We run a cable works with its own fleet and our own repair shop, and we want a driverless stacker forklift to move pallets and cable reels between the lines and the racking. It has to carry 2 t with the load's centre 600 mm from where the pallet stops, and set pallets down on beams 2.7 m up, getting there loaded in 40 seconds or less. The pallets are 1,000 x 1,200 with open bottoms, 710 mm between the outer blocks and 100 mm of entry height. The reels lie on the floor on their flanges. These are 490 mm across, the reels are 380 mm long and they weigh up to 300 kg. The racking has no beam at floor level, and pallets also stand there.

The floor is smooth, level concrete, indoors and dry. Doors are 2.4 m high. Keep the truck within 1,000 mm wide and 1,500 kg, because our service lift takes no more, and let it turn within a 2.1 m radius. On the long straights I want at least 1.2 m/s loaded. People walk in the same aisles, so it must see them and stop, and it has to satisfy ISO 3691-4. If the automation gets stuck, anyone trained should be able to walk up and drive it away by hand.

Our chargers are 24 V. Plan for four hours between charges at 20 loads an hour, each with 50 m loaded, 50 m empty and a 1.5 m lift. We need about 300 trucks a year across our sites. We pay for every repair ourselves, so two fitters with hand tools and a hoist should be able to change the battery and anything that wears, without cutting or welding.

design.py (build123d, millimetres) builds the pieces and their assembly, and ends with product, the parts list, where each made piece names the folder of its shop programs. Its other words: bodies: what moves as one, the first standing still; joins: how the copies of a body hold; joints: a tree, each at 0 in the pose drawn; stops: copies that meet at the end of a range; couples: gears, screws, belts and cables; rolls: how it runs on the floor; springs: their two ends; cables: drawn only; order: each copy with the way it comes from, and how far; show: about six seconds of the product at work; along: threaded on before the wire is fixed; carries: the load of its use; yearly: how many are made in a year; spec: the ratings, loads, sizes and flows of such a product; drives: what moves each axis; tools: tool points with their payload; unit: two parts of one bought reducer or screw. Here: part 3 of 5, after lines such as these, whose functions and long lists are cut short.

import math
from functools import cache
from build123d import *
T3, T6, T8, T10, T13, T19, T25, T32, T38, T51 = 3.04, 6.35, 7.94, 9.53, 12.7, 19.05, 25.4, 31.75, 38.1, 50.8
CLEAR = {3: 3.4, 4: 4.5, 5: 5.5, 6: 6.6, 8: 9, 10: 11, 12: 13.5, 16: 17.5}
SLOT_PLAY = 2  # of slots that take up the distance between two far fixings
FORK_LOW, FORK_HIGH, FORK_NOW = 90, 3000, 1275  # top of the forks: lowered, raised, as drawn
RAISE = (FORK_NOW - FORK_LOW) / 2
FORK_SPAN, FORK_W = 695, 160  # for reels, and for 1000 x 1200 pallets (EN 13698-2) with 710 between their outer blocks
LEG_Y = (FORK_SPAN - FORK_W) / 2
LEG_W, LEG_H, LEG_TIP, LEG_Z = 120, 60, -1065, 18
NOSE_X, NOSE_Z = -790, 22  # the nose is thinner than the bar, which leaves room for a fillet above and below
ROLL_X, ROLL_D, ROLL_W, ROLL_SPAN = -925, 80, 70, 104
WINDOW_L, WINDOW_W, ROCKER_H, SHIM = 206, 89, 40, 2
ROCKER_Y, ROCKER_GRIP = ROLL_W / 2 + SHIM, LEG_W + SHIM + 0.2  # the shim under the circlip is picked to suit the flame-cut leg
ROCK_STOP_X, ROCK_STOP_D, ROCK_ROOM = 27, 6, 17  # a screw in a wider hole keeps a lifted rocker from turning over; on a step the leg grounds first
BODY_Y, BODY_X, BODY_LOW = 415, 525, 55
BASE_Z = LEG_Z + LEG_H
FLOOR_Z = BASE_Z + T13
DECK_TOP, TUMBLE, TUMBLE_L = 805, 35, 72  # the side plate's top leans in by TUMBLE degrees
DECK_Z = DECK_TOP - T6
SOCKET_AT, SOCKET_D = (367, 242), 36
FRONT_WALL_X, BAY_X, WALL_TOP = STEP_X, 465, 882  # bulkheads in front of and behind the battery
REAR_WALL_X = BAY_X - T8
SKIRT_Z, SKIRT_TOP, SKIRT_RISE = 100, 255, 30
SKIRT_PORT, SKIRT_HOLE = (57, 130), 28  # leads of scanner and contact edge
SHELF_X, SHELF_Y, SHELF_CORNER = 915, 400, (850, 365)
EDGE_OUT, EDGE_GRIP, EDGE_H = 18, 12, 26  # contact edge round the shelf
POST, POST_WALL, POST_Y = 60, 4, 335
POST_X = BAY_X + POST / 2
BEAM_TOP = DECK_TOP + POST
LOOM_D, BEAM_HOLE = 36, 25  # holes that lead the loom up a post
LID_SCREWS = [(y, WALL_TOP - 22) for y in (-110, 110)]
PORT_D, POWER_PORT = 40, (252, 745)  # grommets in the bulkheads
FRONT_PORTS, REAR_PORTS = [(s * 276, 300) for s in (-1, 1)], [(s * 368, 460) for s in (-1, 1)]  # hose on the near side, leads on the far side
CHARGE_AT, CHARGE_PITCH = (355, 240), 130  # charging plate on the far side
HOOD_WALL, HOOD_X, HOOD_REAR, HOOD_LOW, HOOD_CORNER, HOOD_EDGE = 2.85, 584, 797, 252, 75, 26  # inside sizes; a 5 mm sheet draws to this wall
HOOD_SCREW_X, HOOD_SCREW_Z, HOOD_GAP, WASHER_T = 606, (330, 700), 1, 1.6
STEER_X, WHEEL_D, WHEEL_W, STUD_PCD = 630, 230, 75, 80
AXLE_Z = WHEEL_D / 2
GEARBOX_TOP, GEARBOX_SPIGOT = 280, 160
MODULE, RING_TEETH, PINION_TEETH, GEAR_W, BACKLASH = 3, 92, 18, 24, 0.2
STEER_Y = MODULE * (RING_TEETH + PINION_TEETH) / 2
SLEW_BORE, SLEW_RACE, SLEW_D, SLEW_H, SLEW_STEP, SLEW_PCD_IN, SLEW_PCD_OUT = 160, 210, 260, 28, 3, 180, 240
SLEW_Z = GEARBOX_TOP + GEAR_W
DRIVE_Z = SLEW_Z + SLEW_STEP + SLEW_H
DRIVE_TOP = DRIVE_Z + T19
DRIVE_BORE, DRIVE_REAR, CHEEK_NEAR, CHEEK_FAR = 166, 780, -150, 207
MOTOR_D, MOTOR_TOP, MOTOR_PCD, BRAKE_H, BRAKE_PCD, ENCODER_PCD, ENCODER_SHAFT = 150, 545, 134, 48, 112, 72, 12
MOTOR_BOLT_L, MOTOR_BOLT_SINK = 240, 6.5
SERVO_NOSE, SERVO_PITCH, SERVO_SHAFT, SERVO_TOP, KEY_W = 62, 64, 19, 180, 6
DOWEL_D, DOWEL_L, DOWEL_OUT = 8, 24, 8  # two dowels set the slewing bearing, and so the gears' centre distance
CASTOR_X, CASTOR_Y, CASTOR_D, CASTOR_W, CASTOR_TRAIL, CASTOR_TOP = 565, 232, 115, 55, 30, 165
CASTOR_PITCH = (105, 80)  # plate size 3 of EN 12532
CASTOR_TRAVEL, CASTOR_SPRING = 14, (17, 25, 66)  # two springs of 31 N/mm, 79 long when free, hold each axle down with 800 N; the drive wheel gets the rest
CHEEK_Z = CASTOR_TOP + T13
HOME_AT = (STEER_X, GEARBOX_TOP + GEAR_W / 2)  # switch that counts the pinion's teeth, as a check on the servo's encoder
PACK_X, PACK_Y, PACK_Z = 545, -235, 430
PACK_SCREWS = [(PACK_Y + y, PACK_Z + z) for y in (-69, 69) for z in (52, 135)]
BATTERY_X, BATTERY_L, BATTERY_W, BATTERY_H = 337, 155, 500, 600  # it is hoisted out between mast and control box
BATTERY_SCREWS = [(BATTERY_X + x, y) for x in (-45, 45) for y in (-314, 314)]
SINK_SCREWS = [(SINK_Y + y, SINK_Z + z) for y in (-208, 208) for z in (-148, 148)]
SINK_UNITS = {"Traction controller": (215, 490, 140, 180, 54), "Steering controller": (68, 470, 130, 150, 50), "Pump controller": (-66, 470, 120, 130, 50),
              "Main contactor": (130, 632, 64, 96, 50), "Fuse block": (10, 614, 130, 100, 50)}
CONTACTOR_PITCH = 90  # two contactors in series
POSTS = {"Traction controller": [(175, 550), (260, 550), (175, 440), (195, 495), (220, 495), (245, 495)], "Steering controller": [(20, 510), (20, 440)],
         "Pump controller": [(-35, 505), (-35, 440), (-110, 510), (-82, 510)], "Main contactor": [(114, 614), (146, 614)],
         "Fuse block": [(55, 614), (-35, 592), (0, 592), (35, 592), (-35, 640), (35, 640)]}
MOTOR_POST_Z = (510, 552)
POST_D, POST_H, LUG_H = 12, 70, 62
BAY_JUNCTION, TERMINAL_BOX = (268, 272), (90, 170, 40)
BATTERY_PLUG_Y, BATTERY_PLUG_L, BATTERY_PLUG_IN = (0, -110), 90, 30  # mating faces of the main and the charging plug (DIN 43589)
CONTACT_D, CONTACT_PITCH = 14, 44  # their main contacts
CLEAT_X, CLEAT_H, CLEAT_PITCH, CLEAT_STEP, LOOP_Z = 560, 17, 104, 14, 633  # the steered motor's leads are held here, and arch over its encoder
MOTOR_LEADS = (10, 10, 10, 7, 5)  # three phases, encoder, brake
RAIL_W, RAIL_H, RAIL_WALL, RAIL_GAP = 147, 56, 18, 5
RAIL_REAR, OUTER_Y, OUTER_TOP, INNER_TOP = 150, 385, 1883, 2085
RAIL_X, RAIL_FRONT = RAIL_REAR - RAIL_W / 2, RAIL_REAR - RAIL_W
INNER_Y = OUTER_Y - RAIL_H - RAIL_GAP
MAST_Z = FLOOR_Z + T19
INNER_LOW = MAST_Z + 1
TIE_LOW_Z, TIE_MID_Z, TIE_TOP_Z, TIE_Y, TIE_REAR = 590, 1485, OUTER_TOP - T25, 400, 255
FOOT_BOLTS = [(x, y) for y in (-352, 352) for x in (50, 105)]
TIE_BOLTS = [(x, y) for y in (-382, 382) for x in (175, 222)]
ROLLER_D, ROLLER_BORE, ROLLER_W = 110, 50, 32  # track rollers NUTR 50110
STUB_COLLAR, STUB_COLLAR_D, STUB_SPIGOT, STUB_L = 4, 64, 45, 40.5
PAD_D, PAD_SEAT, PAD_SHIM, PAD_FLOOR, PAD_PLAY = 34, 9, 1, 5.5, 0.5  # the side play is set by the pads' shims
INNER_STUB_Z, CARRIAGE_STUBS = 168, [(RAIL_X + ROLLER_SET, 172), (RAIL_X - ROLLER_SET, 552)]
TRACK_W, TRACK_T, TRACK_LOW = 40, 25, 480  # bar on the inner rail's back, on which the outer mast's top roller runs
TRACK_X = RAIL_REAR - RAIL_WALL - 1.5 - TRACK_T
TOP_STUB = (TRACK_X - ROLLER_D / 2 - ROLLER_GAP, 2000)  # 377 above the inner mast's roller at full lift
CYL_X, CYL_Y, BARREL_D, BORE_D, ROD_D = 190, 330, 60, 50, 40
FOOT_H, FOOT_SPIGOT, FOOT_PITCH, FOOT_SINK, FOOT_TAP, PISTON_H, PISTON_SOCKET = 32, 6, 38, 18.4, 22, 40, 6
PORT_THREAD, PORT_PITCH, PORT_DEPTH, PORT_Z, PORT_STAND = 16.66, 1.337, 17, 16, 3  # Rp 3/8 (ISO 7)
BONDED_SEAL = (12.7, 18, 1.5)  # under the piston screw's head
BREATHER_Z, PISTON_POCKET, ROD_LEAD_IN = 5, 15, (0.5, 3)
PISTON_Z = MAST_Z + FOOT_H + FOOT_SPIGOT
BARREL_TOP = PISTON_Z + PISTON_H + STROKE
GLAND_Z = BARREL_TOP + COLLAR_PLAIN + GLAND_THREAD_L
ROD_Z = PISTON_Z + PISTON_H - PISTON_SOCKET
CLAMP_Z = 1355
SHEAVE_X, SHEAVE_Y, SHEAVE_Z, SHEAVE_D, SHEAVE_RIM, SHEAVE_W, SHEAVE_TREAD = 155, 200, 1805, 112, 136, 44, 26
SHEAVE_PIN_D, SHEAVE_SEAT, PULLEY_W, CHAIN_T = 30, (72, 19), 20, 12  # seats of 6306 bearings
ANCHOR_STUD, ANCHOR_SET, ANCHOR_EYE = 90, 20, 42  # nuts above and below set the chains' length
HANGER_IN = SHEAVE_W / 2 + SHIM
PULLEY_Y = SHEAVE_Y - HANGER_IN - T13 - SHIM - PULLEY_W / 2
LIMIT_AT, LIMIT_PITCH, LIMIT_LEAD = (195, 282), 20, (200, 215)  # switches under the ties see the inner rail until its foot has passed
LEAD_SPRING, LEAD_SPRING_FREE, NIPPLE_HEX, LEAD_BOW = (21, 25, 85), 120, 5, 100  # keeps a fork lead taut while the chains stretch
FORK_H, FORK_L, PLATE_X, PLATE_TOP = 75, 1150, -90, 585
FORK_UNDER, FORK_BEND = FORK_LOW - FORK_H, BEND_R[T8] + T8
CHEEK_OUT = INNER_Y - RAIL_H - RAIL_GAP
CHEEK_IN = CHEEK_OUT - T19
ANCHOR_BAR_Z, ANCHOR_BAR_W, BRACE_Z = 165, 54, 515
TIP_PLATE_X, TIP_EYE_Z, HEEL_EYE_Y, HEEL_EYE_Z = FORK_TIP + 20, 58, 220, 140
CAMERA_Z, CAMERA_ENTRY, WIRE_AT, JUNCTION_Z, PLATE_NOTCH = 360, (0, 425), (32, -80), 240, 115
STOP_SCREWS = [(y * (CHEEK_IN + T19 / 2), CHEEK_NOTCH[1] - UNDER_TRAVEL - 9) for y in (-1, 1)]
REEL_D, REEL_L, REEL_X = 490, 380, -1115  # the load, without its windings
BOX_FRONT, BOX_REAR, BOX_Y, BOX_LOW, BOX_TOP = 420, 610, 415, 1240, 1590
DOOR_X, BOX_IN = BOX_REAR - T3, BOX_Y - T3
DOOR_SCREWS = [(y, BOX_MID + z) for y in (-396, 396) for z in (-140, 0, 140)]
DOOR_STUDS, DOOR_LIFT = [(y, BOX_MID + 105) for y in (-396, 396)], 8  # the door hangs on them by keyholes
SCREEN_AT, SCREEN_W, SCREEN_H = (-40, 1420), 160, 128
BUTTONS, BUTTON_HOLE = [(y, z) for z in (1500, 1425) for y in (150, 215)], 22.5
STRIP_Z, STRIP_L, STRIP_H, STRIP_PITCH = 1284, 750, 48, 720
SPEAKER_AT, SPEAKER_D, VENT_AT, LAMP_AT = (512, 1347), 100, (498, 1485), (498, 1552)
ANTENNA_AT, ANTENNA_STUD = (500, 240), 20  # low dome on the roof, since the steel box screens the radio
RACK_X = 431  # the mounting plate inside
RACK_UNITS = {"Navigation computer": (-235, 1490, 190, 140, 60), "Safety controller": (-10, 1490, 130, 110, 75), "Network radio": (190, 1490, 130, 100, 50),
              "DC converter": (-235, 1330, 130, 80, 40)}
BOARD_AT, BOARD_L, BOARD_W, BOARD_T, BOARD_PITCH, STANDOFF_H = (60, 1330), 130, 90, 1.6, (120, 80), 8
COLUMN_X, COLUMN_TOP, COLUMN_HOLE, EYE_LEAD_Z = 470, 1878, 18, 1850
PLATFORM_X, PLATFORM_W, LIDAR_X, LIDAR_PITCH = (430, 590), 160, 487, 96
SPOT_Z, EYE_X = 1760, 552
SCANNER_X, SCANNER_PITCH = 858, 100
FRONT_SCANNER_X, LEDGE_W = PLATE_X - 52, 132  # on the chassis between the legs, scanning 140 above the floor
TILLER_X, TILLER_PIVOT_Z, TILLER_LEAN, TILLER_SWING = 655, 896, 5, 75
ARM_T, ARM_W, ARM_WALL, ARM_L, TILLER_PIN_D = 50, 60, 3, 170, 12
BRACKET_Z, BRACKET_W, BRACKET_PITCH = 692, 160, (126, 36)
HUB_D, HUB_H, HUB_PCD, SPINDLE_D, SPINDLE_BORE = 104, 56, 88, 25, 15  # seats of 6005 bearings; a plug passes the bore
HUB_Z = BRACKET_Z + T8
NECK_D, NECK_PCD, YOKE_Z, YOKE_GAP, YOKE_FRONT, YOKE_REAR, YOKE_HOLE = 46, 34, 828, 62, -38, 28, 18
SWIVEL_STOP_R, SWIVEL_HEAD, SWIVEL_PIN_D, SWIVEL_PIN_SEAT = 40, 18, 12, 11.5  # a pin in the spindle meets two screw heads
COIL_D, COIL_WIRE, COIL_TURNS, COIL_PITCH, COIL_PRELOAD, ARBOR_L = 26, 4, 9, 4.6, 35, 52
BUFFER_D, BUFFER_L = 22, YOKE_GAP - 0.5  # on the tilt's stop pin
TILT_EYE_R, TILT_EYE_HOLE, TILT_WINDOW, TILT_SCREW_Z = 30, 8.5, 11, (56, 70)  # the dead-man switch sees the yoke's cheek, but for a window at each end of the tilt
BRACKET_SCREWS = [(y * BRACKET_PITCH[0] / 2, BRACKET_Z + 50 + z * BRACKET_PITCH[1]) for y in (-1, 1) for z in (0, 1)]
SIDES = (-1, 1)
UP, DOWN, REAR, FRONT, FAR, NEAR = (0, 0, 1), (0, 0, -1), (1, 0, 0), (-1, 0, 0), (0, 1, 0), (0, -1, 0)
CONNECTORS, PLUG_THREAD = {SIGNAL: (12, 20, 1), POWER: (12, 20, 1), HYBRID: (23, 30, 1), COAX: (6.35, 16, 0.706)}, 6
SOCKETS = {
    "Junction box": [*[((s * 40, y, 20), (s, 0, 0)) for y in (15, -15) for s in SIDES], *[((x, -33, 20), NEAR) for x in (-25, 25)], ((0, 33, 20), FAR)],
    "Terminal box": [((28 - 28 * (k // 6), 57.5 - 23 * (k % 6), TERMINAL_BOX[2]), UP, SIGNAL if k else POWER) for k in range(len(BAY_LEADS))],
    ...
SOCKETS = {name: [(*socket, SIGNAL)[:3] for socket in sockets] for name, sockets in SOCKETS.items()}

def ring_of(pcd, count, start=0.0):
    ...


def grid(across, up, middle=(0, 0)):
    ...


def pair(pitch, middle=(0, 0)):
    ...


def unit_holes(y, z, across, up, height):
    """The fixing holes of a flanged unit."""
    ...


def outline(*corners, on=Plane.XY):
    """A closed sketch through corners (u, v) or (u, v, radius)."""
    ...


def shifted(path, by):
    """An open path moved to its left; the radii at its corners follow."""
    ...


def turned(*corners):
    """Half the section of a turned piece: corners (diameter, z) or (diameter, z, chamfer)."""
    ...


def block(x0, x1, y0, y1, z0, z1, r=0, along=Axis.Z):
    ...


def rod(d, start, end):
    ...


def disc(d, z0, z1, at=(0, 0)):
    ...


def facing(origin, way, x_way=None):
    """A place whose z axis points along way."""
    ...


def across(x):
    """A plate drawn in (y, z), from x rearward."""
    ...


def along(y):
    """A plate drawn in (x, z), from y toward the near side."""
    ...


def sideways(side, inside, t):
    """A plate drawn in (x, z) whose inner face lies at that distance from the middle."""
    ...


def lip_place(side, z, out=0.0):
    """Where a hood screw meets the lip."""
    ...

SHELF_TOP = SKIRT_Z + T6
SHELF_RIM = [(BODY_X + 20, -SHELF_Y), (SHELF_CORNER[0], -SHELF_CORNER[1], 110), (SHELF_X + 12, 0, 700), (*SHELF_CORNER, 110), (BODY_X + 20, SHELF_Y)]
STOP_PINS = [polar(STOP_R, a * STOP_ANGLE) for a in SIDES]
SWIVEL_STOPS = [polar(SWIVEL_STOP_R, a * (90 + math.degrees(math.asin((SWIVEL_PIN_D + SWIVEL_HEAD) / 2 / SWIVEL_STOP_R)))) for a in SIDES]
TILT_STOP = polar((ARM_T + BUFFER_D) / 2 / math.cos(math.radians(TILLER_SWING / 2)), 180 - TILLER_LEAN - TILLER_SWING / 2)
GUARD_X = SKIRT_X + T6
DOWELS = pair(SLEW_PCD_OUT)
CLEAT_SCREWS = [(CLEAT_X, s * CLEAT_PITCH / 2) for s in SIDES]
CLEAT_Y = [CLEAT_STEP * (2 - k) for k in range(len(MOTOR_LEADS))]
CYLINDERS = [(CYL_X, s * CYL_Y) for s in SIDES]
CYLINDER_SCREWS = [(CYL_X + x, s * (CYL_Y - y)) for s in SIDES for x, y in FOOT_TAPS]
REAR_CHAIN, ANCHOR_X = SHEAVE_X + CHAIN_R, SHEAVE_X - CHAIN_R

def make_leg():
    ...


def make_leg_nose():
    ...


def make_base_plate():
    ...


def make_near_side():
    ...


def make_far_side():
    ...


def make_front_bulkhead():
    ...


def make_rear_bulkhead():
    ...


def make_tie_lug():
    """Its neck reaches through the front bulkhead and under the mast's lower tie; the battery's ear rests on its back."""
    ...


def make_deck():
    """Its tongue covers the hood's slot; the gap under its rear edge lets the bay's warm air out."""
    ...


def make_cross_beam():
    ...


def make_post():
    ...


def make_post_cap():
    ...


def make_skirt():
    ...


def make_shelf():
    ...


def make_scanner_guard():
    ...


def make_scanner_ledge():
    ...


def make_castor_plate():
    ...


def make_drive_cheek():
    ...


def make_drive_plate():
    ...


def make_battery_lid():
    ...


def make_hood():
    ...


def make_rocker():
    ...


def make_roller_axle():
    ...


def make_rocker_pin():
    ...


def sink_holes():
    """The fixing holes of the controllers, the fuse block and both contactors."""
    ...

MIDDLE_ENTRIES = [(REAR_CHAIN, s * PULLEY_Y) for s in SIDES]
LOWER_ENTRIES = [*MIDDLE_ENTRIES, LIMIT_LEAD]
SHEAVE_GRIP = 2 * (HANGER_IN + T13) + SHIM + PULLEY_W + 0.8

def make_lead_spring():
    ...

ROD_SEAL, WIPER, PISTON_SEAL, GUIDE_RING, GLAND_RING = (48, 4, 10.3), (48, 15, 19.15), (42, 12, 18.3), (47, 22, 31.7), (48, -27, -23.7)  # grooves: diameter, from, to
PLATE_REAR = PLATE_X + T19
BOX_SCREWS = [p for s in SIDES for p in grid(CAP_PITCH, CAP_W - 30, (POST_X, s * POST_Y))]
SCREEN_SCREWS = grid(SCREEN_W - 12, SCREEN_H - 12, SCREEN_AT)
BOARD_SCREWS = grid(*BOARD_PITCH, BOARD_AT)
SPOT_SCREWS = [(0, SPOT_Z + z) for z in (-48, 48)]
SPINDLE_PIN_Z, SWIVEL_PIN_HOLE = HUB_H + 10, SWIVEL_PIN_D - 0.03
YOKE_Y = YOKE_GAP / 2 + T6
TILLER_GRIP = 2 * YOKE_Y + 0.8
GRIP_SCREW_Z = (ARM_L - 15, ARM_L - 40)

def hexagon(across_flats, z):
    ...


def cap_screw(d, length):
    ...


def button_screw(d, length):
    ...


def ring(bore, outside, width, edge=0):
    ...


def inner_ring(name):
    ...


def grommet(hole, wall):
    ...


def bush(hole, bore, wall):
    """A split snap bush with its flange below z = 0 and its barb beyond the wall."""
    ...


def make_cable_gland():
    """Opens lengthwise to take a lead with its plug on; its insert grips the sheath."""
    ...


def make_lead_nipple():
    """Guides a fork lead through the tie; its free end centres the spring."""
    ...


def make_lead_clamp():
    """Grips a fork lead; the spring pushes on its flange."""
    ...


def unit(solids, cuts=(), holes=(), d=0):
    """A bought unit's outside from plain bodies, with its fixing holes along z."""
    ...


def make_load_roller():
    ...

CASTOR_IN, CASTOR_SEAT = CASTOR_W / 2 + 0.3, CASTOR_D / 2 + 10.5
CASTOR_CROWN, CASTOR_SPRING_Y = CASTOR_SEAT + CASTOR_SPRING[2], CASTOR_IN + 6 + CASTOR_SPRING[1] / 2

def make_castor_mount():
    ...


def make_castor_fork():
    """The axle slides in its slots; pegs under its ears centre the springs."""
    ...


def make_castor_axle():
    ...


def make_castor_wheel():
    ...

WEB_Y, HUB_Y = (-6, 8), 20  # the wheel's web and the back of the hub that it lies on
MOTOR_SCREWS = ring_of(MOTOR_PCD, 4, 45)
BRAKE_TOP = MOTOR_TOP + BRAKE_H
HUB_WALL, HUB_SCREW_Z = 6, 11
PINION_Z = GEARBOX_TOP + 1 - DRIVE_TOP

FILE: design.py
# ======== Bought hydraulics and electrics ========

@cache
def make_pump_block():
    x = BAY_X - PACK_X
    return unit([block(x + 8, 72, -57, 57, 0, 60, 4), block(x, x + 8, -77, 77, 8, 145), rod(36, (72, -25, 32), (128, -25, 32)),
        rod(24, (72, 28, 32), (100, 28, 32)), rod(22, (-20, -72, 30), (-20, -57, 30)), disc(70, -80, 0)],
                [rod(CLEAR[8], (x, y - PACK_Y, z - PACK_Z), (x + 8, y - PACK_Y, z - PACK_Z)) for y, z in PACK_SCREWS])


@cache
def make_pump_motor():
    lug = BAY_X + T10 + LUG_H - PACK_X
    return unit([disc(124, 60, 270), disc(112, 270, 290), *[rod(POST_D, (lug, 55, z - PACK_Z), (lug, 76, z - PACK_Z)) for z in MOTOR_POST_Z]])


@cache
def make_oil_tank():
    return unit([block(-72, 195, -72, 72, -245, 0, 22), disc(42, 0, 22, (160, 30))], [block(-69, 192, -69, 69, -242, -3, 19), disc(70, -4, 0)])


def hose_fitting(branch):
    """The taper of its R 3/8 thread is left out."""
    with BuildPart() as fitting:
        add([disc(PORT_THREAD, -11, PORT_STAND), disc(16, PORT_STAND, 50)])
        extrude(hexagon(19, PORT_STAND), 8)
        if branch:
            add(rod(16, (0, 0, 24), (0, 28, 24)))
            add(rod(8, (0, 0, 24), (0, 28, 24)), mode=Mode.SUBTRACT)
        Hole(8 / 2)
    return fitting.part


@cache
def make_hose_tee():
    return hose_fitting(True)


@cache
def make_hose_nipple():
    return hose_fitting(False)


@cache
def make_chain_anchor():
    """M16 anchor bolt of a leaf chain; its shoulder is z = 0."""
    return unit([disc(16, -ANCHOR_STUD, 0), block(-12, 12, -14, 14, 0, ANCHOR_EYE + 10, 6, Axis.Y)],
        [block(-13, 13, y - 2.2, y + 2.2, ANCHOR_EYE - 14, ANCHOR_EYE + 11) for y in (-6, 6)])


def plug_contacts(d):
    return [rod(d, (x, -BATTERY_PLUG_IN - 1, 0), (x, -5, 0)) for x, _ in pair(CONTACT_PITCH)]


@cache
def make_battery():
    """Stands on the floor; its ears are set to the lugs' height, two eyes take the hoist, and a pedestal carries both sockets."""
    l, w, ear, axis = BATTERY_L / 2, BATTERY_W / 2, TIE_LOW_Z - FLOOR_Z, POWER_PORT[1] - FLOOR_Z
    main, charging = BATTERY_PLUG_Y
    eyes = [block(-22, 22, y - 4, y + 4, BATTERY_H - 10, BATTERY_H + 40, 10, Axis.Y) - rod(24, (0, y - 4, BATTERY_H + 18), (0, y + 4, BATTERY_H + 18))
        for y in (12 - w, w - 12)]
    mouth = block(-38.3, 38.3, -BATTERY_PLUG_IN - 1, 0, -16.3, 16.3, 6, Axis.Y) - plug_contacts(CONTACT_D)
    sockets = [Pos(0, y, axis) * Rot(0, 0, 180 * k) * mouth for k, y in enumerate(BATTERY_PLUG_Y)]
    return unit([block(-l, l, -w, w, 0, BATTERY_H, 8), block(-l + 20, l - 20, -w - 78, w + 78, ear, ear + 6, 6),
        block(-46, 46, charging, main, BATTERY_H, axis + 23, 5), *eyes], sockets, [(x - BATTERY_X, y) for x, y in BATTERY_SCREWS], CLEAR[8])


@cache
def make_battery_plug():
    """Its nose lies before y = 0; the handle stands on top."""
    handle = block(-8, 8, 2, BATTERY_PLUG_L - 2, 23, 70, 12, Axis.X) - block(-9, 9, 12, BATTERY_PLUG_L - 12, 28, 58, 6, Axis.X)
    return unit([block(-46, 46, 0, BATTERY_PLUG_L, -23, 23, 8, Axis.Y), block(-38, 38, -BATTERY_PLUG_IN, 0, -16, 16, 6, Axis.Y), handle],
        plug_contacts(CONTACT_D - 0.05))


@cache
def make_cable_cleat():
    """Parts lengthwise; its inserts grip the sheaths."""
    return unit([block(-13, 13, -CLEAT_PITCH / 2 - 8, CLEAT_PITCH / 2 + 8, 0, CLEAT_H, 4)],
        [disc(d + 0.2, 0, CLEAT_H, (0, y)) for d, y in zip(MOTOR_LEADS, CLEAT_Y)], [(0, y) for _, y in CLEAT_SCREWS], CLEAR[5])


@cache
def flanged_unit(name):
    y, z, wide, up, height = {**SINK_UNITS, **RACK_UNITS}[name]
    posts = [disc(POST_D, height, POST_H, (p[0] - y, p[1] - z)) for p in POSTS.get(name, [])]
    return unit([block(-wide / 2, wide / 2, -up / 2, up / 2, 0, 5, 4), block(2 - wide / 2, wide / 2 - 2, 16 - up / 2, up / 2 - 16, 5, height, 6),
        *posts], holes=unit_holes(0, 0, wide, up, 0), d=CLEAR[5])


@cache
def make_junction_box():
    return unit([block(-55, 55, -35, 35, 0, 5, 4), block(-40, 40, -33, 33, 5, 40, 6)], holes=unit_holes(0, 0, 110, 70, 0), d=CLEAR[5])


@cache
def make_terminal_box():
    w, h, high = TERMINAL_BOX[0] / 2, TERMINAL_BOX[1] / 2, TERMINAL_BOX[2]
    return unit([block(-w, w, -h, h, 0, 5, 4), block(2 - w, w - 2, 16 - h, h - 16, 5, high, 3)], holes=unit_holes(0, 0, *TERMINAL_BOX), d=CLEAR[5])


@cache
def make_safety_scanner():
    with BuildPart() as scanner:
        add([block(-44, 44, -43, 43, 0, 46, 16), block(-10, 10, -58, 58, 0, 5, 5), block(12, 34, 30, 66, 12, 36, 3)])
        revolve(turned((0, 46), (66, 46), (80, 74), (80, 80, 2), (0, 80)), Axis.Z)
        with Locations(*[(0, s * SCANNER_PITCH / 2) for s in SIDES]):
            Hole(CLEAR[5] / 2)
    return scanner.part


@cache
def make_contact_edge():
    with BuildPart() as edge:
        extrude(outline(*shifted(SHELF_RIM, -EDGE_OUT), *reversed(shifted(SHELF_RIM, EDGE_GRIP)), on=Plane.XY.offset(T6 + 4)), -EDGE_H)
        extrude(outline(*SHELF_RIM, (BODY_X, SHELF_Y), (BODY_X, -SHELF_Y)), T6, mode=Mode.SUBTRACT)
    return edge.part


@cache
def make_lidar_base():
    return unit([block(-50, 50, -56, 56, 0, 5, 8), block(-48, 48, -41, 41, 5, 62, 12), disc(80, 62, 88)], holes=grid(LIDAR_PITCH - 12, LIDAR_PITCH),
        d=CLEAR[5])


@cache
def make_lidar_head():
    with BuildPart() as head:
        revolve(turned((0, 88), (52, 88), (60, 132), (60, 144, 4), (0, 144)), Axis.Z)
    return head.part


@cache
def make_obstacle_camera():
    """Hangs under the platform and looks down the lane."""
    tilted = Pos(4, 0, -34) * Rot(0, 25, 0) * block(-24, 24, -46, 46, -17, 17, 8, Axis.X)
    return unit([block(-14, 14, -64, 64, -5, 0, 4), block(-12, 12, -30, 30, -28, -5), block(-26, 0, -11, 11, -39, -17), tilted], holes=[(0, s * 55) for s in SIDES], d=CLEAR[5])


SPOT_AIM = Pos(0, -6, 44) * Rot(22, 0, 0)


@cache
def make_spot_body():
    return unit([block(-14, 14, -57, 57, 0, 5, 5), block(-12, 12, -16, 16, 5, 34), SPOT_AIM * disc(70, -22, 16)],
        holes=[(0, z - SPOT_Z) for _, z in SPOT_SCREWS], d=CLEAR[4])


@cache
def make_spot_lens():
    return unit([SPOT_AIM * disc(64, 16, 24)])


@cache
def make_load_camera():
    return unit([block(-64, 64, -16, 16, 0, 5, 5), block(-46, 46, -22, 22, 5, 40, 10)], [disc(16, 38, 40, p) for p in pair(56)], pair(110), CLEAR[5])


@cache
def make_touch_screen():
    w, h = SCREEN_W / 2, SCREEN_H / 2
    return unit([block(-w, w, -h, h, 0, 5, 5), block(14 - w, w - 14, 14 - h, h - 14, -34, 0, 2)], [block(12 - w, w - 12, 12 - h, h - 12, 4.5, 5)],
        grid(SCREEN_W - 12, SCREEN_H - 12), CLEAR[3])


@cache
def make_light_bar():
    slots = [Pos(*p) * extrude(SlotOverall(CLEAR[3] + SLOT_PLAY, CLEAR[3]), 5) for p in pair(STRIP_PITCH)]
    return unit([block(-STRIP_L / 2, STRIP_L / 2, -STRIP_H / 2, STRIP_H / 2, 0, 5, 8),
        block(28 - STRIP_L / 2, STRIP_L / 2 - 28, 3 - STRIP_H / 2, STRIP_H / 2 - 3, 5, 11, 6)], slots)


@cache
def make_speaker():
    with BuildPart() as speaker:
        revolve(turned((0, -42), (50, -42), (50, -26), (SPEAKER_D - 11, -4), (SPEAKER_D - 11, 0), (SPEAKER_D + 22, 0), (SPEAKER_D + 22, 5, 1),
            (SPEAKER_D - 2, 5), (SPEAKER_D - 8, 12), (SPEAKER_D - 16, 12), (36, 3), (24, 8), (0, 8)), Axis.Z)
        with Locations(*ring_of(SPEAKER_D + 10, 4, 45)):
            Hole(CLEAR[3] / 2)
    return speaker.part


@cache
def make_charging_plate():
    return unit([block(-80, 80, -50, 50, 0, 5, 6), block(-54, 54, -46, 46, 5, 12, 4),
        *[block(-48, 48, y - 14, y + 14, 12, 15, 3) for y in (-24, 24)]], holes=pair(CHARGE_PITCH), d=CLEAR[6])


@cache
def make_wire_encoder():
    return unit([block(-14, 14, -61, 61, 0, 6, 4), block(-29, 29, -42, 42, 0, 76, 14, Axis.X), disc(12, 76, 90)], holes=[(0, s * 52) for s in SIDES],
        d=CLEAR[6])


@cache
def make_wire_end():
    with BuildPart() as end:
        add([disc(6, -9, 0), disc(5, 6, 20)])
        extrude(hexagon(10, 0), 6)
    return end.part


@cache
def make_mast_switch():
    return unit([block(-35, 20, -14, 14, 0, 26, 3)], holes=pair(LIMIT_PITCH), d=CLEAR[5])


TILT_FACE = ARM_W / 2 - ARM_WALL


@cache
def make_tilt_switch():
    """Lies on the arm's far wall, with its eye through it."""
    return unit([block(-8, 8, TILT_FACE - 12, TILT_FACE, TILT_EYE_R - 10, TILT_SCREW_Z[1] + 6, 3, Axis.Y),
        rod(8, (0, TILT_FACE, TILT_EYE_R), (0, ARM_W / 2, TILT_EYE_R))], [rod(3, (0, TILT_FACE - 8, z), (0, TILT_FACE, z)) for z in TILT_SCREW_Z])


HEAD_H, SOCKET_T = 150, ARM_T / 2 - ARM_WALL - 0.02


@cache
def make_tiller_head():
    """Housing with two loop grips; z = 0 is the arm's end."""
    loop = [(30, 6), (110, 6, 60), (170, 40, 34), (140, 112, 36), (30, 120)]  # passes the posts with a finger's gap at any tilt and swivel
    with BuildPart() as head:
        for z, t, w, x in ((0, ARM_T + 6, ARM_W + 6, 0), (45, 62, 84, 2), (110, 70, 96, 5), (HEAD_H - 12, 52, 76, 8)):
            with BuildSketch(Plane.XY.offset(z)):
                with Locations((x, 0)):
                    RectangleRounded(t, w, 0.3 * t)
        loft()
        with BuildPart(mode=Mode.PRIVATE) as grip:
            extrude(outline(*loop, *reversed(shifted(loop, 26)), on=Plane.YZ.offset(4)), 13, both=True)
            fillet([e for e in grip.edges() if abs(abs(e.center().X - 4) - 13) < 0.01 and e.center().Y > 31], 10)
        grips = Pos(0, -6, 0) * grip.part
        add([grips, grips.mirror(Plane.XZ)])
        add(block(-SOCKET_T, SOCKET_T, ARM_WALL + 0.1 - ARM_W / 2, ARM_W / 2 - ARM_WALL - 0.1, -55, 0, 3))
        add([rod(6, (-SOCKET_T, 0, z - ARM_L), (16 - SOCKET_T, 0, z - ARM_L)) for z in GRIP_SCREW_Z], mode=Mode.SUBTRACT)
    return head.part


@cache
def make_belly_button():
    solid = block(-14, 30, -32, 32, HEAD_H - 12, HEAD_H + 10, 10)
    return unit([solid.fillet(7, solid.faces().sort_by(Axis.Z)[-1].edges())])


@cache
def make_reel():
    w = REEL_L / 2
    with BuildPart() as reel:
        revolve(turned((84, -w), (REEL_D, -w, 3), (REEL_D, 30 - w, 3), (REEL_D - 30, 30 - w), (REEL_D - 30, w - 30), (REEL_D, w - 30, 3),
            (REEL_D, w, 3), (84, w)), Axis.Z)
    return reel.part


# ======== Where each copy stands; of a pair, the near one comes first ========

HERE, FLIP = Location(), Rot(180, 0, 0)
INNER, CARRIAGE, STEER = Pos(0, 0, RAISE), Pos(0, 0, 2 * RAISE), Pos(STEER_X, 0, 0)
SERVO = Pos(STEER_X, STEER_Y, DRIVE_TOP)
MESH = Rot(0, 0, 180 / PINION_TEETH - 90)  # a gap of the pinion faces a tooth of the ring
TILLER = Pos(TILLER_X, 0, TILLER_PIVOT_Z)
ARM = TILLER * Rot(0, TILLER_LEAN, 0)
WHEEL = facing((STEER_X, 0, AXLE_Z), FAR, REAR)
SINK, RACK, DOOR = across(BAY_X + T10), across(RACK_X + T6), across(BOX_REAR)
PIVOTS = [facing((ROLL_X, s * LEG_Y, ROLL_D / 2), FAR, REAR) for s in SIDES]
ROLLS = [p * Pos(s * ROLL_SPAN / 2, 0) for p in PIVOTS for s in SIDES]
CASTORS = [Pos(CASTOR_X, s * CASTOR_Y) for s in SIDES]
STUBS = [*[INNER * facing((RAIL_X, s * INNER_Y, INNER_STUB_Z), (0, s, 0)) for s in SIDES],
    *[CARRIAGE * facing((x, s * CHEEK_OUT, z), (0, s, 0)) for s in SIDES for x, z in CARRIAGE_STUBS],
    *[facing((TOP_STUB[0], s * (OUTER_Y - RAIL_WALL), TOP_STUB[1]), (0, -s, 0)) for s in SIDES]]
STUB_BODIES = ["inner mast"] * 2 + ["carriage"] * 4 + ["chassis"] * 2
TENSIONERS = [Pos(*p, TIE_MID_Z) * FLIP for p in MIDDLE_ENTRIES]
SHEAVES = [INNER * facing((SHEAVE_X, s * SHEAVE_Y, SHEAVE_Z), (0, -s, 0)) for s in SIDES]
RAMS = [Pos(*c) * Rot(0, 0, 180 * k) for k, c in enumerate(CYLINDERS)]
PISTONS = [INNER * p * Pos(0, 0, PISTON_Z) for p in RAMS]
GLANDS = [p * Pos(0, 0, GLAND_Z) for p in RAMS]
ANCHORS = [Pos(REAR_CHAIN, s * SHEAVE_Y, TIE_MID_Z + T38) for s in SIDES] + [CARRIAGE * Pos(ANCHOR_X, s * SHEAVE_Y, ANCHOR_BAR_Z + T25) for s in SIDES]
EYES = [CARRIAGE * facing((TIP_PLATE_X, s * LEG_Y, TIP_EYE_Z), FRONT)
    for s in SIDES] + [CARRIAGE * facing((PLATE_X, s * HEEL_EYE_Y, HEEL_EYE_Z), FRONT) for s in SIDES]
SCANNERS = [Pos(SCANNER_X, 0, SHELF_TOP), Pos(FRONT_SCANNER_X, 0, BASE_Z) * Rot(0, 0, 180)]
SWITCHES = [Pos(*LIMIT_AT, z) * FLIP for z in (TIE_LOW_Z, TIE_MID_Z)]
KEYS = [DOOR * Pos(*p) for p in BUTTONS]
ENDS = [facing((LAMP_AT[0], s * BOX_Y, LAMP_AT[1]), (0, s, 0)) for s in SIDES]
ANTENNA = Pos(*ANTENNA_AT, BOX_TOP)
SPEAKER = along(-BOX_Y) * Pos(*SPEAKER_AT)
SOCKET = along(-BODY_Y) * Pos(*SOCKET_AT)
CHARGER = facing((CHARGE_AT[0], BODY_Y, CHARGE_AT[1]), FAR, REAR)
HOME = along(CHEEK_FAR + T8) * Pos(*HOME_AT) * FLIP
LIDAR = Pos(LIDAR_X, 0, COLUMN_TOP + T6)
SPOT = across(COLUMN_X + POST / 2) * Pos(0, SPOT_Z)
CAMERA = CARRIAGE * facing((PLATE_X, 0, CAMERA_Z), FRONT, FAR)
JUNCTION, TERMINALS = CARRIAGE * across(PLATE_REAR) * Pos(0, JUNCTION_Z), across(BAY_X) * Pos(*BAY_JUNCTION)
ENCODER, TILLER_SENSOR = STEER * Pos(0, 0, BRAKE_TOP), Pos(TILLER_X, 0, BRACKET_Z) * Rot(180, 0, 90)
BATTERY_PLUGS = [Pos(BATTERY_X, y, POWER_PORT[1]) * Rot(0, 0, 180 * k) for k, y in enumerate(BATTERY_PLUG_Y)]
REEL_Z = FORK_NOW - FORK_BEND + math.sqrt((REEL_D / 2 + FORK_BEND) ** 2 - (LEG_Y - FORK_W / 2 + FORK_BEND) ** 2)


def spread(place, points, z=0.0):
    return [place * Pos(*p, z) for p in points]


def behind(places, wall):
    return [p * Pos(0, 0, -wall) * FLIP for p in places]


ANCHOR_NUTS = behind(ANCHORS[:2], T38) + behind(ANCHORS[2:], T25)
AT = {
    "Base plate": [Pos(0, 0, BASE_Z)], "Leg": [Pos(0, s * LEG_Y, LEG_Z + LEG_H / 2) for s in SIDES],
    "Leg nose": [Pos(0, s * LEG_Y, NOSE_Z) for s in SIDES], "Scanner ledge": [Pos(0, 0, BASE_Z - T6)], "Near side": [HERE], "Far side": [HERE],
    "Front bulkhead": [across(FRONT_WALL_X)], "Rear bulkhead": [across(REAR_WALL_X)],
    "Tie lug": [Pos(0, 0, TIE_LOW_Z - T25 / 2) * turn for turn in (FLIP, HERE)], "Deck": [Pos(0, 0, DECK_Z)],
    "Cross beam": [Pos(POST_X, 0, DECK_TOP + POST / 2)],
    "Post": [Pos(POST_X, s * POST_Y, BEAM_TOP) for s in SIDES], "Post cap": [Pos(POST_X, s * POST_Y, BOX_LOW - T10) for s in SIDES],
    "Skirt": [HERE], "Shelf": [Pos(0, 0, SKIRT_Z)], "Scanner guard": [Pos(GUARD_X, 0, 0)],
    "Castor plate": [Pos(0, 0, CHEEK_Z) * FLIP, Pos(0, 0, CASTOR_TOP)],
    "Drive cheek": [along(CHEEK_NEAR), along(CHEEK_FAR + T8)], "Drive plate": [Pos(STEER_X, 0, DRIVE_Z)],
    "Battery lid": [HERE], "Lid screw": [facing((FRONT_WALL_X - T3, *p), FRONT) for p in LID_SCREWS],
    "Hood": [HERE], **{name: [lip_place(s, z, HOOD_WALL + out) for s in SIDES for z in HOOD_SCREW_Z]
        for name, out in (("Hood washer", 0), ("Hood screw", WASHER_T))}, "Contact edge": [Pos(0, 0, SKIRT_Z)],
    "Grommet": [*spread(across(FRONT_WALL_X), FRONT_PORTS), *spread(across(REAR_WALL_X), [*REAR_PORTS, POWER_PORT])],
    "Skirt bush": [across(GUARD_X) * Pos(*SKIRT_PORT) * FLIP],
    "Loom bush": [facing((POST_X, s * POST_Y, z), way) for z, way in ((BEAM_TOP, DOWN), (DECK_TOP, UP)) for s in SIDES],
    "Box bush": [*[Pos(POST_X, s * POST_Y, BOX_LOW + T3) * FLIP for s in SIDES], Pos(COLUMN_X, 0, BOX_TOP - T3)],
    "Cable gland": [*spread(HERE, LOWER_ENTRIES, TIE_LOW_Z + T25),
        *[CARRIAGE * Pos(ANCHOR_X, s * PULLEY_Y, ANCHOR_BAR_Z + T25) for s in SIDES], CARRIAGE * across(PLATE_REAR) * Pos(*CAMERA_ENTRY)],
    "Lead nipple": TENSIONERS, "Lead spring": [p * Pos(0, 0, NIPPLE_HEX) for p in TENSIONERS],
    "Lead clamp": [p * Pos(0, 0, NIPPLE_HEX + LEAD_SPRING[2]) for p in TENSIONERS],
    "Column bush": [across(COLUMN_X + POST / 2) * Pos(0, EYE_LEAD_Z) * FLIP], "Yoke bush": [Pos(TILLER_X, 0, YOKE_Z + T10) * FLIP],
    # load rollers and castors
    "Rocker": [p * Pos(0, 0, z) for p in PIVOTS for z in (-ROCKER_Y - T6, ROCKER_Y)], "Roller axle": ROLLS, "Load roller": ROLLS,
    "Roller shim": [p * Pos(0, 0, z) for z in (-ROCKER_Y, ROLL_W / 2) for p in ROLLS],
    "Roller bearing inner": [p * Pos(0, 0, z) for z in (-ROLL_W / 2, ROLL_W / 2 - 14) for p in ROLLS],
    "Rocker pin": [facing((ROLL_X, s * (LEG_Y + LEG_W / 2), ROLL_D / 2), (0, -s, 0)) for s in SIDES],
    "Rocker stop": [p * Pos(ROCK_STOP_X, 0, -LEG_W / 2) * FLIP for p in PIVOTS],
    "Castor mount": CASTORS, "Castor fork": CASTORS, "Castor axle": CASTORS,
    "Castor spring": [p * Pos(-CASTOR_TRAIL, s * CASTOR_SPRING_Y, CASTOR_SEAT) for p in CASTORS for s in SIDES],
    "Castor wheel": [p * facing((-CASTOR_TRAIL, 0, CASTOR_D / 2), FAR) for p in CASTORS],
    "Castor screw": [q * FLIP for p in CASTORS for q in spread(p, grid(*CASTOR_PITCH), CASTOR_TOP - 8)],
    # drive and steering
    **{name: [STEER] for name in ("Gearbox case", "Gearbox output", "Gearbox layshaft", "Gearbox input", "Motor stator", "Motor rotor", "Brake body",
        "Brake disc")},
    "Drive wheel": [WHEEL], "Wheel nut": [p * FLIP for p in spread(WHEEL, ring_of(STUD_PCD, 5, 90), WEB_Y[0])],
    "Ring gear": [STEER * Pos(0, 0, GEARBOX_TOP)], "Slewing inner": [STEER * Pos(0, 0, SLEW_Z)], "Slewing outer": [STEER * Pos(0, 0, SLEW_Z)],

    "Ring screw": spread(STEER, ring_of(SLEW_PCD_IN, 8, 22.5), SLEW_Z + SLEW_H - 9),
    "Slewing screw": spread(STEER, ring_of(SLEW_PCD_OUT, 8, 22.5), DRIVE_TOP),
    "Motor screw": spread(STEER, MOTOR_SCREWS, MOTOR_TOP - MOTOR_BOLT_SINK), "Brake screw": spread(STEER, ring_of(BRAKE_PCD, 3), BRAKE_TOP),
    "Motor encoder": [ENCODER], "Encoder hub": [ENCODER], "Encoder screw": spread(ENCODER, ring_of(ENCODER_PCD, 2, 90), 3),
    "Hub set screw": [p * facing((0, d / 2 + HUB_WALL, HUB_SCREW_Z), FAR) for p, d in ((ENCODER, ENCODER_SHAFT), (TILLER_SENSOR, SPINDLE_D + 0.01))],
    "Steering stop": spread(STEER, STOP_PINS, DRIVE_TOP), "Slewing dowel": spread(STEER, DOWELS, DRIVE_Z - DOWEL_OUT),
    "Servo case": [SERVO], "Servo shaft": [SERVO * MESH], "Servo screw": spread(SERVO, grid(SERVO_PITCH, SERVO_PITCH), 10),
    "Steering pinion": [SERVO * MESH * Pos(0, 0, PINION_Z)],
    "Pinion washer": [SERVO * Pos(0, 0, PINION_Z - 2)], "Pinion screw": [SERVO * Pos(0, 0, PINION_Z - 2) * FLIP], "Steering switch": [HOME],
    "Steering switch nut": [HOME, *behind([HOME], T8)],
    # power
    **{name: [Pos(PACK_X, PACK_Y, PACK_Z)] for name in ("Pump block", "Pump motor", "Oil tank")}, "Pack screw": spread(across(BAY_X), PACK_SCREWS, 8),
    "Battery": [Pos(BATTERY_X, 0, FLOOR_Z)], "Battery screw": spread(HERE, BATTERY_SCREWS, TIE_LOW_Z + 6), "Battery plug": BATTERY_PLUGS,
    "Controller plate": [across(BAY_X)], "Plate screw": spread(SINK, SINK_SCREWS), **{name: [SINK * Pos(*size[:2])] for name, size in SINK_UNITS.items()},
    "Controller screw": spread(SINK, sink_holes(), 5),
    "Charging socket": [SOCKET], "Socket nut": behind([SOCKET], T6), "Charging plate": [CHARGER], "Charging screw": spread(CHARGER, pair(CHARGE_PITCH), 5),
    # outer mast and cylinders
    "Mast foot": [Pos(0, 0, FLOOR_Z)], "Outer rail": [Pos(RAIL_X, s * OUTER_Y, MAST_Z) * Rot(0, 0, 90 + 90 * s) for s in SIDES],
    "Lower tie": [Pos(0, 0, TIE_LOW_Z)], "Middle tie": [Pos(0, 0, TIE_MID_Z)], "Top tie": [Pos(0, 0, TIE_TOP_Z)],
    "Barrel stay": [Pos(0, 0, CLAMP_Z + T10) * FLIP, Pos(0, 0, CLAMP_Z)], "Top lug": [sideways(s, OUTER_Y - RAIL_WALL, T25) for s in SIDES],
    "Top stub": STUBS[6:], "Top stub nut": behind(STUBS[6:], T25),
    "Foot bolt": [Pos(*p, BASE_Z) * FLIP for p in FOOT_BOLTS], "Tie bolt": spread(HERE, TIE_BOLTS, TIE_LOW_Z + T25),
    "Cylinder foot": [p * Pos(0, 0, MAST_Z) for p in RAMS], "Barrel": [p * Pos(0, 0, MAST_Z + FOOT_H) for p in RAMS],
    "Cylinder collar": [p * Pos(0, 0, BARREL_TOP) for p in RAMS],
    "Gland": GLANDS, **{name: [p * Pos(0, 0, spec[1] + 0.3) for p in GLANDS]
        for name, spec in (("Rod seal", ROD_SEAL), ("Wiper", WIPER), ("Gland ring", GLAND_RING))},
    "Piston": PISTONS, **{name: [p * Pos(0, 0, spec[1] + 0.3) for p in PISTONS]
        for name, spec in (("Piston seal", PISTON_SEAL), ("Guide ring", GUIDE_RING))},
    "Bonded seal": [p * Pos(0, 0, PISTON_POCKET) * FLIP for p in PISTONS],
    "Piston screw": [p * Pos(0, 0, PISTON_POCKET - BONDED_SEAL[2]) * FLIP for p in PISTONS],
    "Piston rod": [INNER * p * Pos(0, 0, ROD_Z) for p in RAMS], "Rod screw": [INNER * p * Pos(0, 0, INNER_TOP + T32) for p in RAMS],
    "Cylinder screw": [Pos(*p, FLOOR_Z + 0.24) * FLIP for p in CYLINDER_SCREWS],
    "Hose tee": [facing((CYL_X, BARREL_D / 2 - CYL_Y, MAST_Z + PORT_Z), FAR, FRONT)],
    "Hose nipple": [facing((CYL_X, CYL_Y - BARREL_D / 2, MAST_Z + PORT_Z), NEAR, REAR)],
    "Mast switch": SWITCHES, "Switch screw": [q for p in SWITCHES for q in spread(p, pair(LIMIT_PITCH), 26)],
    "Wire encoder": [Pos(*WIRE_AT, FLOOR_Z)], "Wire encoder screw": [Pos(WIRE_AT[0], WIRE_AT[1] + s * 52, FLOOR_Z + 6) for s in SIDES],
    "Wire end": [CARRIAGE * Pos(*WIRE_AT, BRACE_Z) * FLIP],
    # inner mast
    "Inner rail": [INNER * Pos(RAIL_X, s * INNER_Y, INNER_LOW) * Rot(0, 0, 90 + 90 * s) for s in SIDES], "Mast head": [INNER * Pos(0, 0, INNER_TOP)],
    "Foot tie": [INNER * across(RAIL_REAR - T13)],
    "Track bar": [INNER * Pos(TRACK_X + TRACK_T / 2, s * (INNER_Y + TRACK_W / 2), TRACK_LOW) for s in SIDES],
    "Sheave hanger": [p * Pos(0, 0, z) for s in SIDES for p in [INNER * along(s * SHEAVE_Y) * Pos(SHEAVE_X, SHEAVE_Z)]
        for z in (-HANGER_IN - T13, HANGER_IN)],
    "Stop screw": [INNER * facing((RAIL_REAR - T13, *p), FRONT) for p in STOP_SCREWS],
    "Roller stub": STUBS[:6], "Mast roller inner": [p * Pos(0, 0, STUB_COLLAR) for p in STUBS],
    "Roller circlip": [p * Pos(0, 0, STUB_COLLAR + ROLLER_W + 0.05) for p in STUBS],
    **{name: [p * Pos(0, 0, STUB_L - PAD_SEAT + z) for p in STUBS]
        for name, z in (("Pad shim", 0), ("Side pad", PAD_SHIM), ("Pad screw", PAD_SHIM + PAD_FLOOR))},
    "Sheave": SHEAVES, "Sheave bearing inner": [p * Pos(0, 0, z) for z in (-SHEAVE_W / 2, SHEAVE_W / 2 - SHEAVE_SEAT[1]) for p in SHEAVES],
    "Sheave shim": [p * Pos(0, 0, z) for z in (-HANGER_IN, SHEAVE_W / 2, HANGER_IN + T13) for p in SHEAVES],
    "Cable pulley": [p * Pos(0, 0, SHEAVE_Y - PULLEY_Y + 0.2) for p in SHEAVES],
    "Sheave pin": [p * Pos(0, 0, SHEAVE_GRIP - HANGER_IN - T13 - 0.4) * FLIP for p in SHEAVES],
    "Chain anchor": [p * Pos(0, 0, ANCHOR_SET) for p in ANCHORS], "Anchor nut": ANCHOR_NUTS,
    "Anchor lock nut": [p * Pos(0, 0, 14.8) for p in ANCHOR_NUTS] + ANCHORS,
    # carriage
    "Carriage plate": [CARRIAGE * across(PLATE_X)], "Fork": [CARRIAGE * Pos(0, s * LEG_Y) for s in SIDES],
    "Tip plate": [CARRIAGE * Pos(0, s * LEG_Y) * across(TIP_PLATE_X) for s in SIDES],
    "Fork gusset": [CARRIAGE * sideways(s, y, T8) for s in SIDES for y in (LEG_Y - FORK_W / 2 - T8, LEG_Y + FORK_W / 2)],
    "Fork rib": [CARRIAGE * sideways(s, y, T6) for s in SIDES for y in (LEG_Y - FORK_W / 2 + T8, LEG_Y + FORK_W / 2 - T8 - T6)],
    "Carriage cheek": [CARRIAGE * sideways(s, CHEEK_IN, T19) for s in SIDES],
    "Anchor bar": [CARRIAGE * Pos(ANCHOR_X, 0, ANCHOR_BAR_Z)], "Carriage brace": [CARRIAGE * Pos(0, 0, BRACE_Z)],
    "Fork sensor": EYES, "Sensor nut": behind(EYES[:2], T6) + behind(EYES[2:], T19), "Load camera": [CAMERA], "Camera screw": spread(CAMERA, pair(110), 5),
    "Junction box": [JUNCTION], "Terminal box": [TERMINALS],
    "Junction screw": spread(JUNCTION, unit_holes(0, 0, 110, 70, 0), 5) + spread(TERMINALS, unit_holes(0, 0, *TERMINAL_BOX), 5),
    "Safety scanner": SCANNERS, "Scanner screw": [p * Pos(0, s * SCANNER_PITCH / 2, 5) for p in SCANNERS for s in SIDES],
    "Reel": [facing((REEL_X, 0, REEL_Z), REAR)],
    # control box and column
    "Box shell": [HERE], "Near box end": [HERE], "Far box end": [HERE], "Mounting plate": [across(RACK_X)], "Box door": [across(DOOR_X)],
    "Box screw": spread(HERE, BOX_SCREWS, BOX_LOW + T3), "Door screw": spread(DOOR, DOOR_SCREWS), "Clinch nut": behind(spread(DOOR, DOOR_SCREWS), 2 * T3),
    "Door stud": spread(across(DOOR_X), DOOR_STUDS),
    **{name: [RACK * Pos(*size[:2])] for name, size in RACK_UNITS.items()},
    "Rack screw": spread(RACK, [p for size in RACK_UNITS.values() for p in unit_holes(*size)], 5),
    "Board spacer": spread(RACK, BOARD_SCREWS), "IO board": [RACK * Pos(*BOARD_AT, STANDOFF_H)],
    "Board screw": spread(RACK, BOARD_SCREWS, STANDOFF_H + BOARD_T),
    "Touch screen": [DOOR * Pos(*SCREEN_AT)], "Light bar": [DOOR * Pos(0, STRIP_Z)],
    "Panel screw": spread(DOOR, [*SCREEN_SCREWS, *pair(STRIP_PITCH, (0, STRIP_Z))], 5),
    "Key switch": KEYS[:1], "Push button": KEYS[2:], "Stop button": [KEYS[1], ENDS[1]], "Signal lamp": ENDS[:1], "Button nut": behind([*KEYS, *ENDS, ANTENNA], T3),
    "Antenna": [ANTENNA], "Speaker": [SPEAKER], "Speaker screw": spread(SPEAKER, ring_of(SPEAKER_D + 10, 4, 45), 5),
    "Column": [Pos(COLUMN_X, 0, BOX_TOP)], "Platform": [Pos(0, 0, COLUMN_TOP)], "Lidar base": [LIDAR], "Lidar head": [LIDAR],
    "Lidar screw": spread(LIDAR, grid(LIDAR_PITCH - 12, LIDAR_PITCH), 5),
    "Obstacle camera": [Pos(EYE_X, 0, COLUMN_TOP)], "Obstacle camera screw": [Pos(EYE_X, s * 55, COLUMN_TOP - 5) * FLIP for s in SIDES],
    "Spot body": [SPOT], "Spot lens": [SPOT], "Spot screw": spread(across(COLUMN_X + POST / 2), SPOT_SCREWS, 5),
    # tiller
    "Tiller bracket": [HERE], "Bracket screw": spread(across(BAY_X + T8), BRACKET_SCREWS), "Tiller hub": [Pos(TILLER_X, 0, HUB_Z)],
    "Hub screw": [p * FLIP for p in spread(Pos(TILLER_X, 0), ring_of(HUB_PCD, 4, 45), BRACKET_Z)],
    "Tiller bearing inner": [Pos(TILLER_X, 0, HUB_Z + z) for z in (0, HUB_H - 12)], "Tiller spindle": [Pos(TILLER_X, 0, HUB_Z)],
    "Spindle circlip": [Pos(TILLER_X, 0, HUB_Z - 1.25)],
    "Swivel stop": spread(Pos(TILLER_X, 0), SWIVEL_STOPS, HUB_Z + HUB_H),
    "Swivel pin": [facing((TILLER_X + NECK_D / 2 - SWIVEL_PIN_SEAT + 0.5, 0, HUB_Z + SPINDLE_PIN_Z), REAR)],
    "Tiller sensor": [TILLER_SENSOR], "Tiller sensor hub": [TILLER_SENSOR],
    "Cable cleat": [Pos(CLEAT_X, 0, HUB_Z)], "Cleat screw": spread(HERE, CLEAT_SCREWS, HUB_Z + CLEAT_H),
    "Tiller sensor screw": [p * FLIP for p in spread(Pos(TILLER_X, 0), pair(64), BRACKET_Z - 3)],
    "Yoke base": [Pos(TILLER_X, 0, YOKE_Z)], "Yoke cheek": [Pos(TILLER_X, 0, YOKE_Z) * sideways(s, YOKE_GAP / 2, T6) for s in SIDES],
    "Yoke screw": spread(Pos(TILLER_X, 0), ring_of(NECK_PCD, 4, 45), YOKE_Z + T10), "Tiller arm": [ARM], "Tiller spring": [TILLER],
    "Spring arbor": [TILLER * facing((0, -ARBOR_L / 2, 0), FAR)], "Tiller shim": [TILLER * facing((0, -YOKE_GAP / 2, 0), FAR)],
    "Tiller pin": [TILLER * facing((x, -YOKE_Y, z), FAR) for x, z in ((0, 0), TILT_STOP)],
    "Tiller buffer": [TILLER * facing((TILT_STOP[0], -BUFFER_L / 2, TILT_STOP[1]), FAR)],
    "Tilt switch": [ARM], "Tilt switch screw": [ARM * facing((0, ARM_W / 2, z), FAR) for z in TILT_SCREW_Z],
    "Tiller head": [ARM * Pos(0, 0, ARM_L)], "Belly button": [ARM * Pos(0, 0, ARM_L)],
    "Head screw": [ARM * facing((-ARM_T / 2, 0, z), FRONT) for z in GRIP_SCREW_Z],
}
AT["Main contactor"] += [AT["Main contactor"][0] * Pos(CONTACTOR_PITCH, 0)]
AT["Roller shim"] += [p * Pos(0, 0, LEG_W + 0.1) for p in AT["Rocker pin"]]
AT["Rocker circlip"] = [p * Pos(0, 0, ROCKER_GRIP + 0.05) for p in AT["Rocker pin"]]
AT["Sheave circlip"] = [p * Pos(0, 0, SHEAVE_GRIP + 0.05) for p in AT["Sheave pin"]]
AT["Tiller circlip"] = [p * Pos(0, 0, TILLER_GRIP + 0.05) for p in AT["Tiller pin"]]
for bearing in ("Roller bearing", "Mast roller", "Sheave bearing", "Tiller bearing"):
    AT[bearing + " outer"] = AT[bearing + " inner"]
PLUGGED = {kind: [(f"{name}-{k}", place * facing(at, way)) for name in SOCKETS for k, place in enumerate(AT[name], 1)
    for at, way, takes in SOCKETS[name] if takes == kind] for kind in CONNECTORS}
AT.update({kind: [place for _, place in plugs] for kind, plugs in PLUGGED.items()})


if __name__ == "__main__":
    assembly = Compound(children=[
        AT["Base plate"][0] * make_base_plate(),  # Base plate-1
        *[p * make_leg() for p in AT["Leg"]],  # Leg
        *[p * make_leg_nose() for p in AT["Leg nose"]],  # Leg nose
        AT["Scanner ledge"][0] * make_scanner_ledge(),  # Scanner ledge-1
        AT["Near side"][0] * make_near_side(),  # Near side-1
        AT["Far side"][0] * make_far_side(),  # Far side-1
        AT["Front bulkhead"][0] * make_front_bulkhead(),  # Front bulkhead-1
        AT["Rear bulkhead"][0] * make_rear_bulkhead(),  # Rear bulkhead-1
        *[p * make_tie_lug() for p in AT["Tie lug"]],  # Tie lug
        AT["Deck"][0] * make_deck(),  # Deck-1
        AT["Cross beam"][0] * make_cross_beam(),  # Cross beam-1
        *[p * make_post() for p in AT["Post"]],  # Post
        *[p * make_post_cap() for p in AT["Post cap"]],  # Post cap
        AT["Skirt"][0] * make_skirt(),  # Skirt-1
        AT["Shelf"][0] * make_shelf(),  # Shelf-1
        AT["Scanner guard"][0] * make_scanner_guard(),  # Scanner guard-1
        *[p * make_castor_plate() for p in AT["Castor plate"]],  # Castor plate
        *[p * make_drive_cheek() for p in AT["Drive cheek"]],  # Drive cheek
        AT["Drive plate"][0] * make_drive_plate(),  # Drive plate-1
        AT["Battery lid"][0] * make_battery_lid(),  # Battery lid-1
        *[p * button_screw(6, 10) for p in AT["Lid screw"]],  # Lid screw
        AT["Hood"][0] * make_hood(),  # Hood-1
        *[p * ring(6.4, 18, WASHER_T) for p in AT["Hood washer"]],  # Hood washer
        *[p * button_screw(6, 12) for p in AT["Hood screw"]],  # Hood screw
        AT["Contact edge"][0] * make_contact_edge(),  # Contact edge-1
        *[p * grommet(PORT_D, T8) for p in AT["Grommet"]],  # Grommet
        AT["Skirt bush"][0] * bush(SKIRT_HOLE, 25, T6),  # Skirt bush-1
        *[p * bush(BEAM_HOLE, 22, POST_WALL) for p in AT["Loom bush"]],  # Loom bush
        *[p * bush(LOOM_D, 33, T3) for p in AT["Box bush"]],  # Box bush
        *[p * make_cable_gland() for p in AT["Cable gland"]],  # Cable gland
        *[p * make_lead_nipple() for p in AT["Lead nipple"]],  # Lead nipple
        *[p * make_lead_spring() for p in AT["Lead spring"]],  # Lead spring
        *[p * make_lead_clamp() for p in AT["Lead clamp"]],  # Lead clamp
        AT["Column bush"][0] * bush(COLUMN_HOLE, 15, POST_WALL),  # Column bush-1
        AT["Yoke bush"][0] * bush(YOKE_HOLE, SPINDLE_BORE, T10),  # Yoke bush-1
        *[p * make_rocker() for p in AT["Rocker"]],  # Rocker
        *[p * make_roller_axle() for p in AT["Roller axle"]],  # Roller axle
        *[p * make_load_roller() for p in AT["Load roller"]],  # Load roller
        *[p * ring(20, 28, SHIM, 0.4) for p in AT["Roller shim"]],  # Roller shim
        *[p * inner_ring(6204) for p in AT["Roller bearing inner"]],  # Roller bearing inner
        *[p * make_rocker_pin() for p in AT["Rocker pin"]],  # Rocker pin
        *[p * button_screw(6, 20) for p in AT["Rocker stop"]],  # Rocker stop
        *[p * make_castor_mount() for p in AT["Castor mount"]],  # Castor mount
        *[p * make_castor_fork() for p in AT["Castor fork"]],  # Castor fork
        *[p * make_castor_axle() for p in AT["Castor axle"]],  # Castor axle
        *[p * ring(*CASTOR_SPRING) for p in AT["Castor spring"]],  # Castor spring
        *[p * make_castor_wheel() for p in AT["Castor wheel"]],  # Castor wheel
        *[p * cap_screw(8, 20) for p in AT["Castor screw"]],  # Castor screw
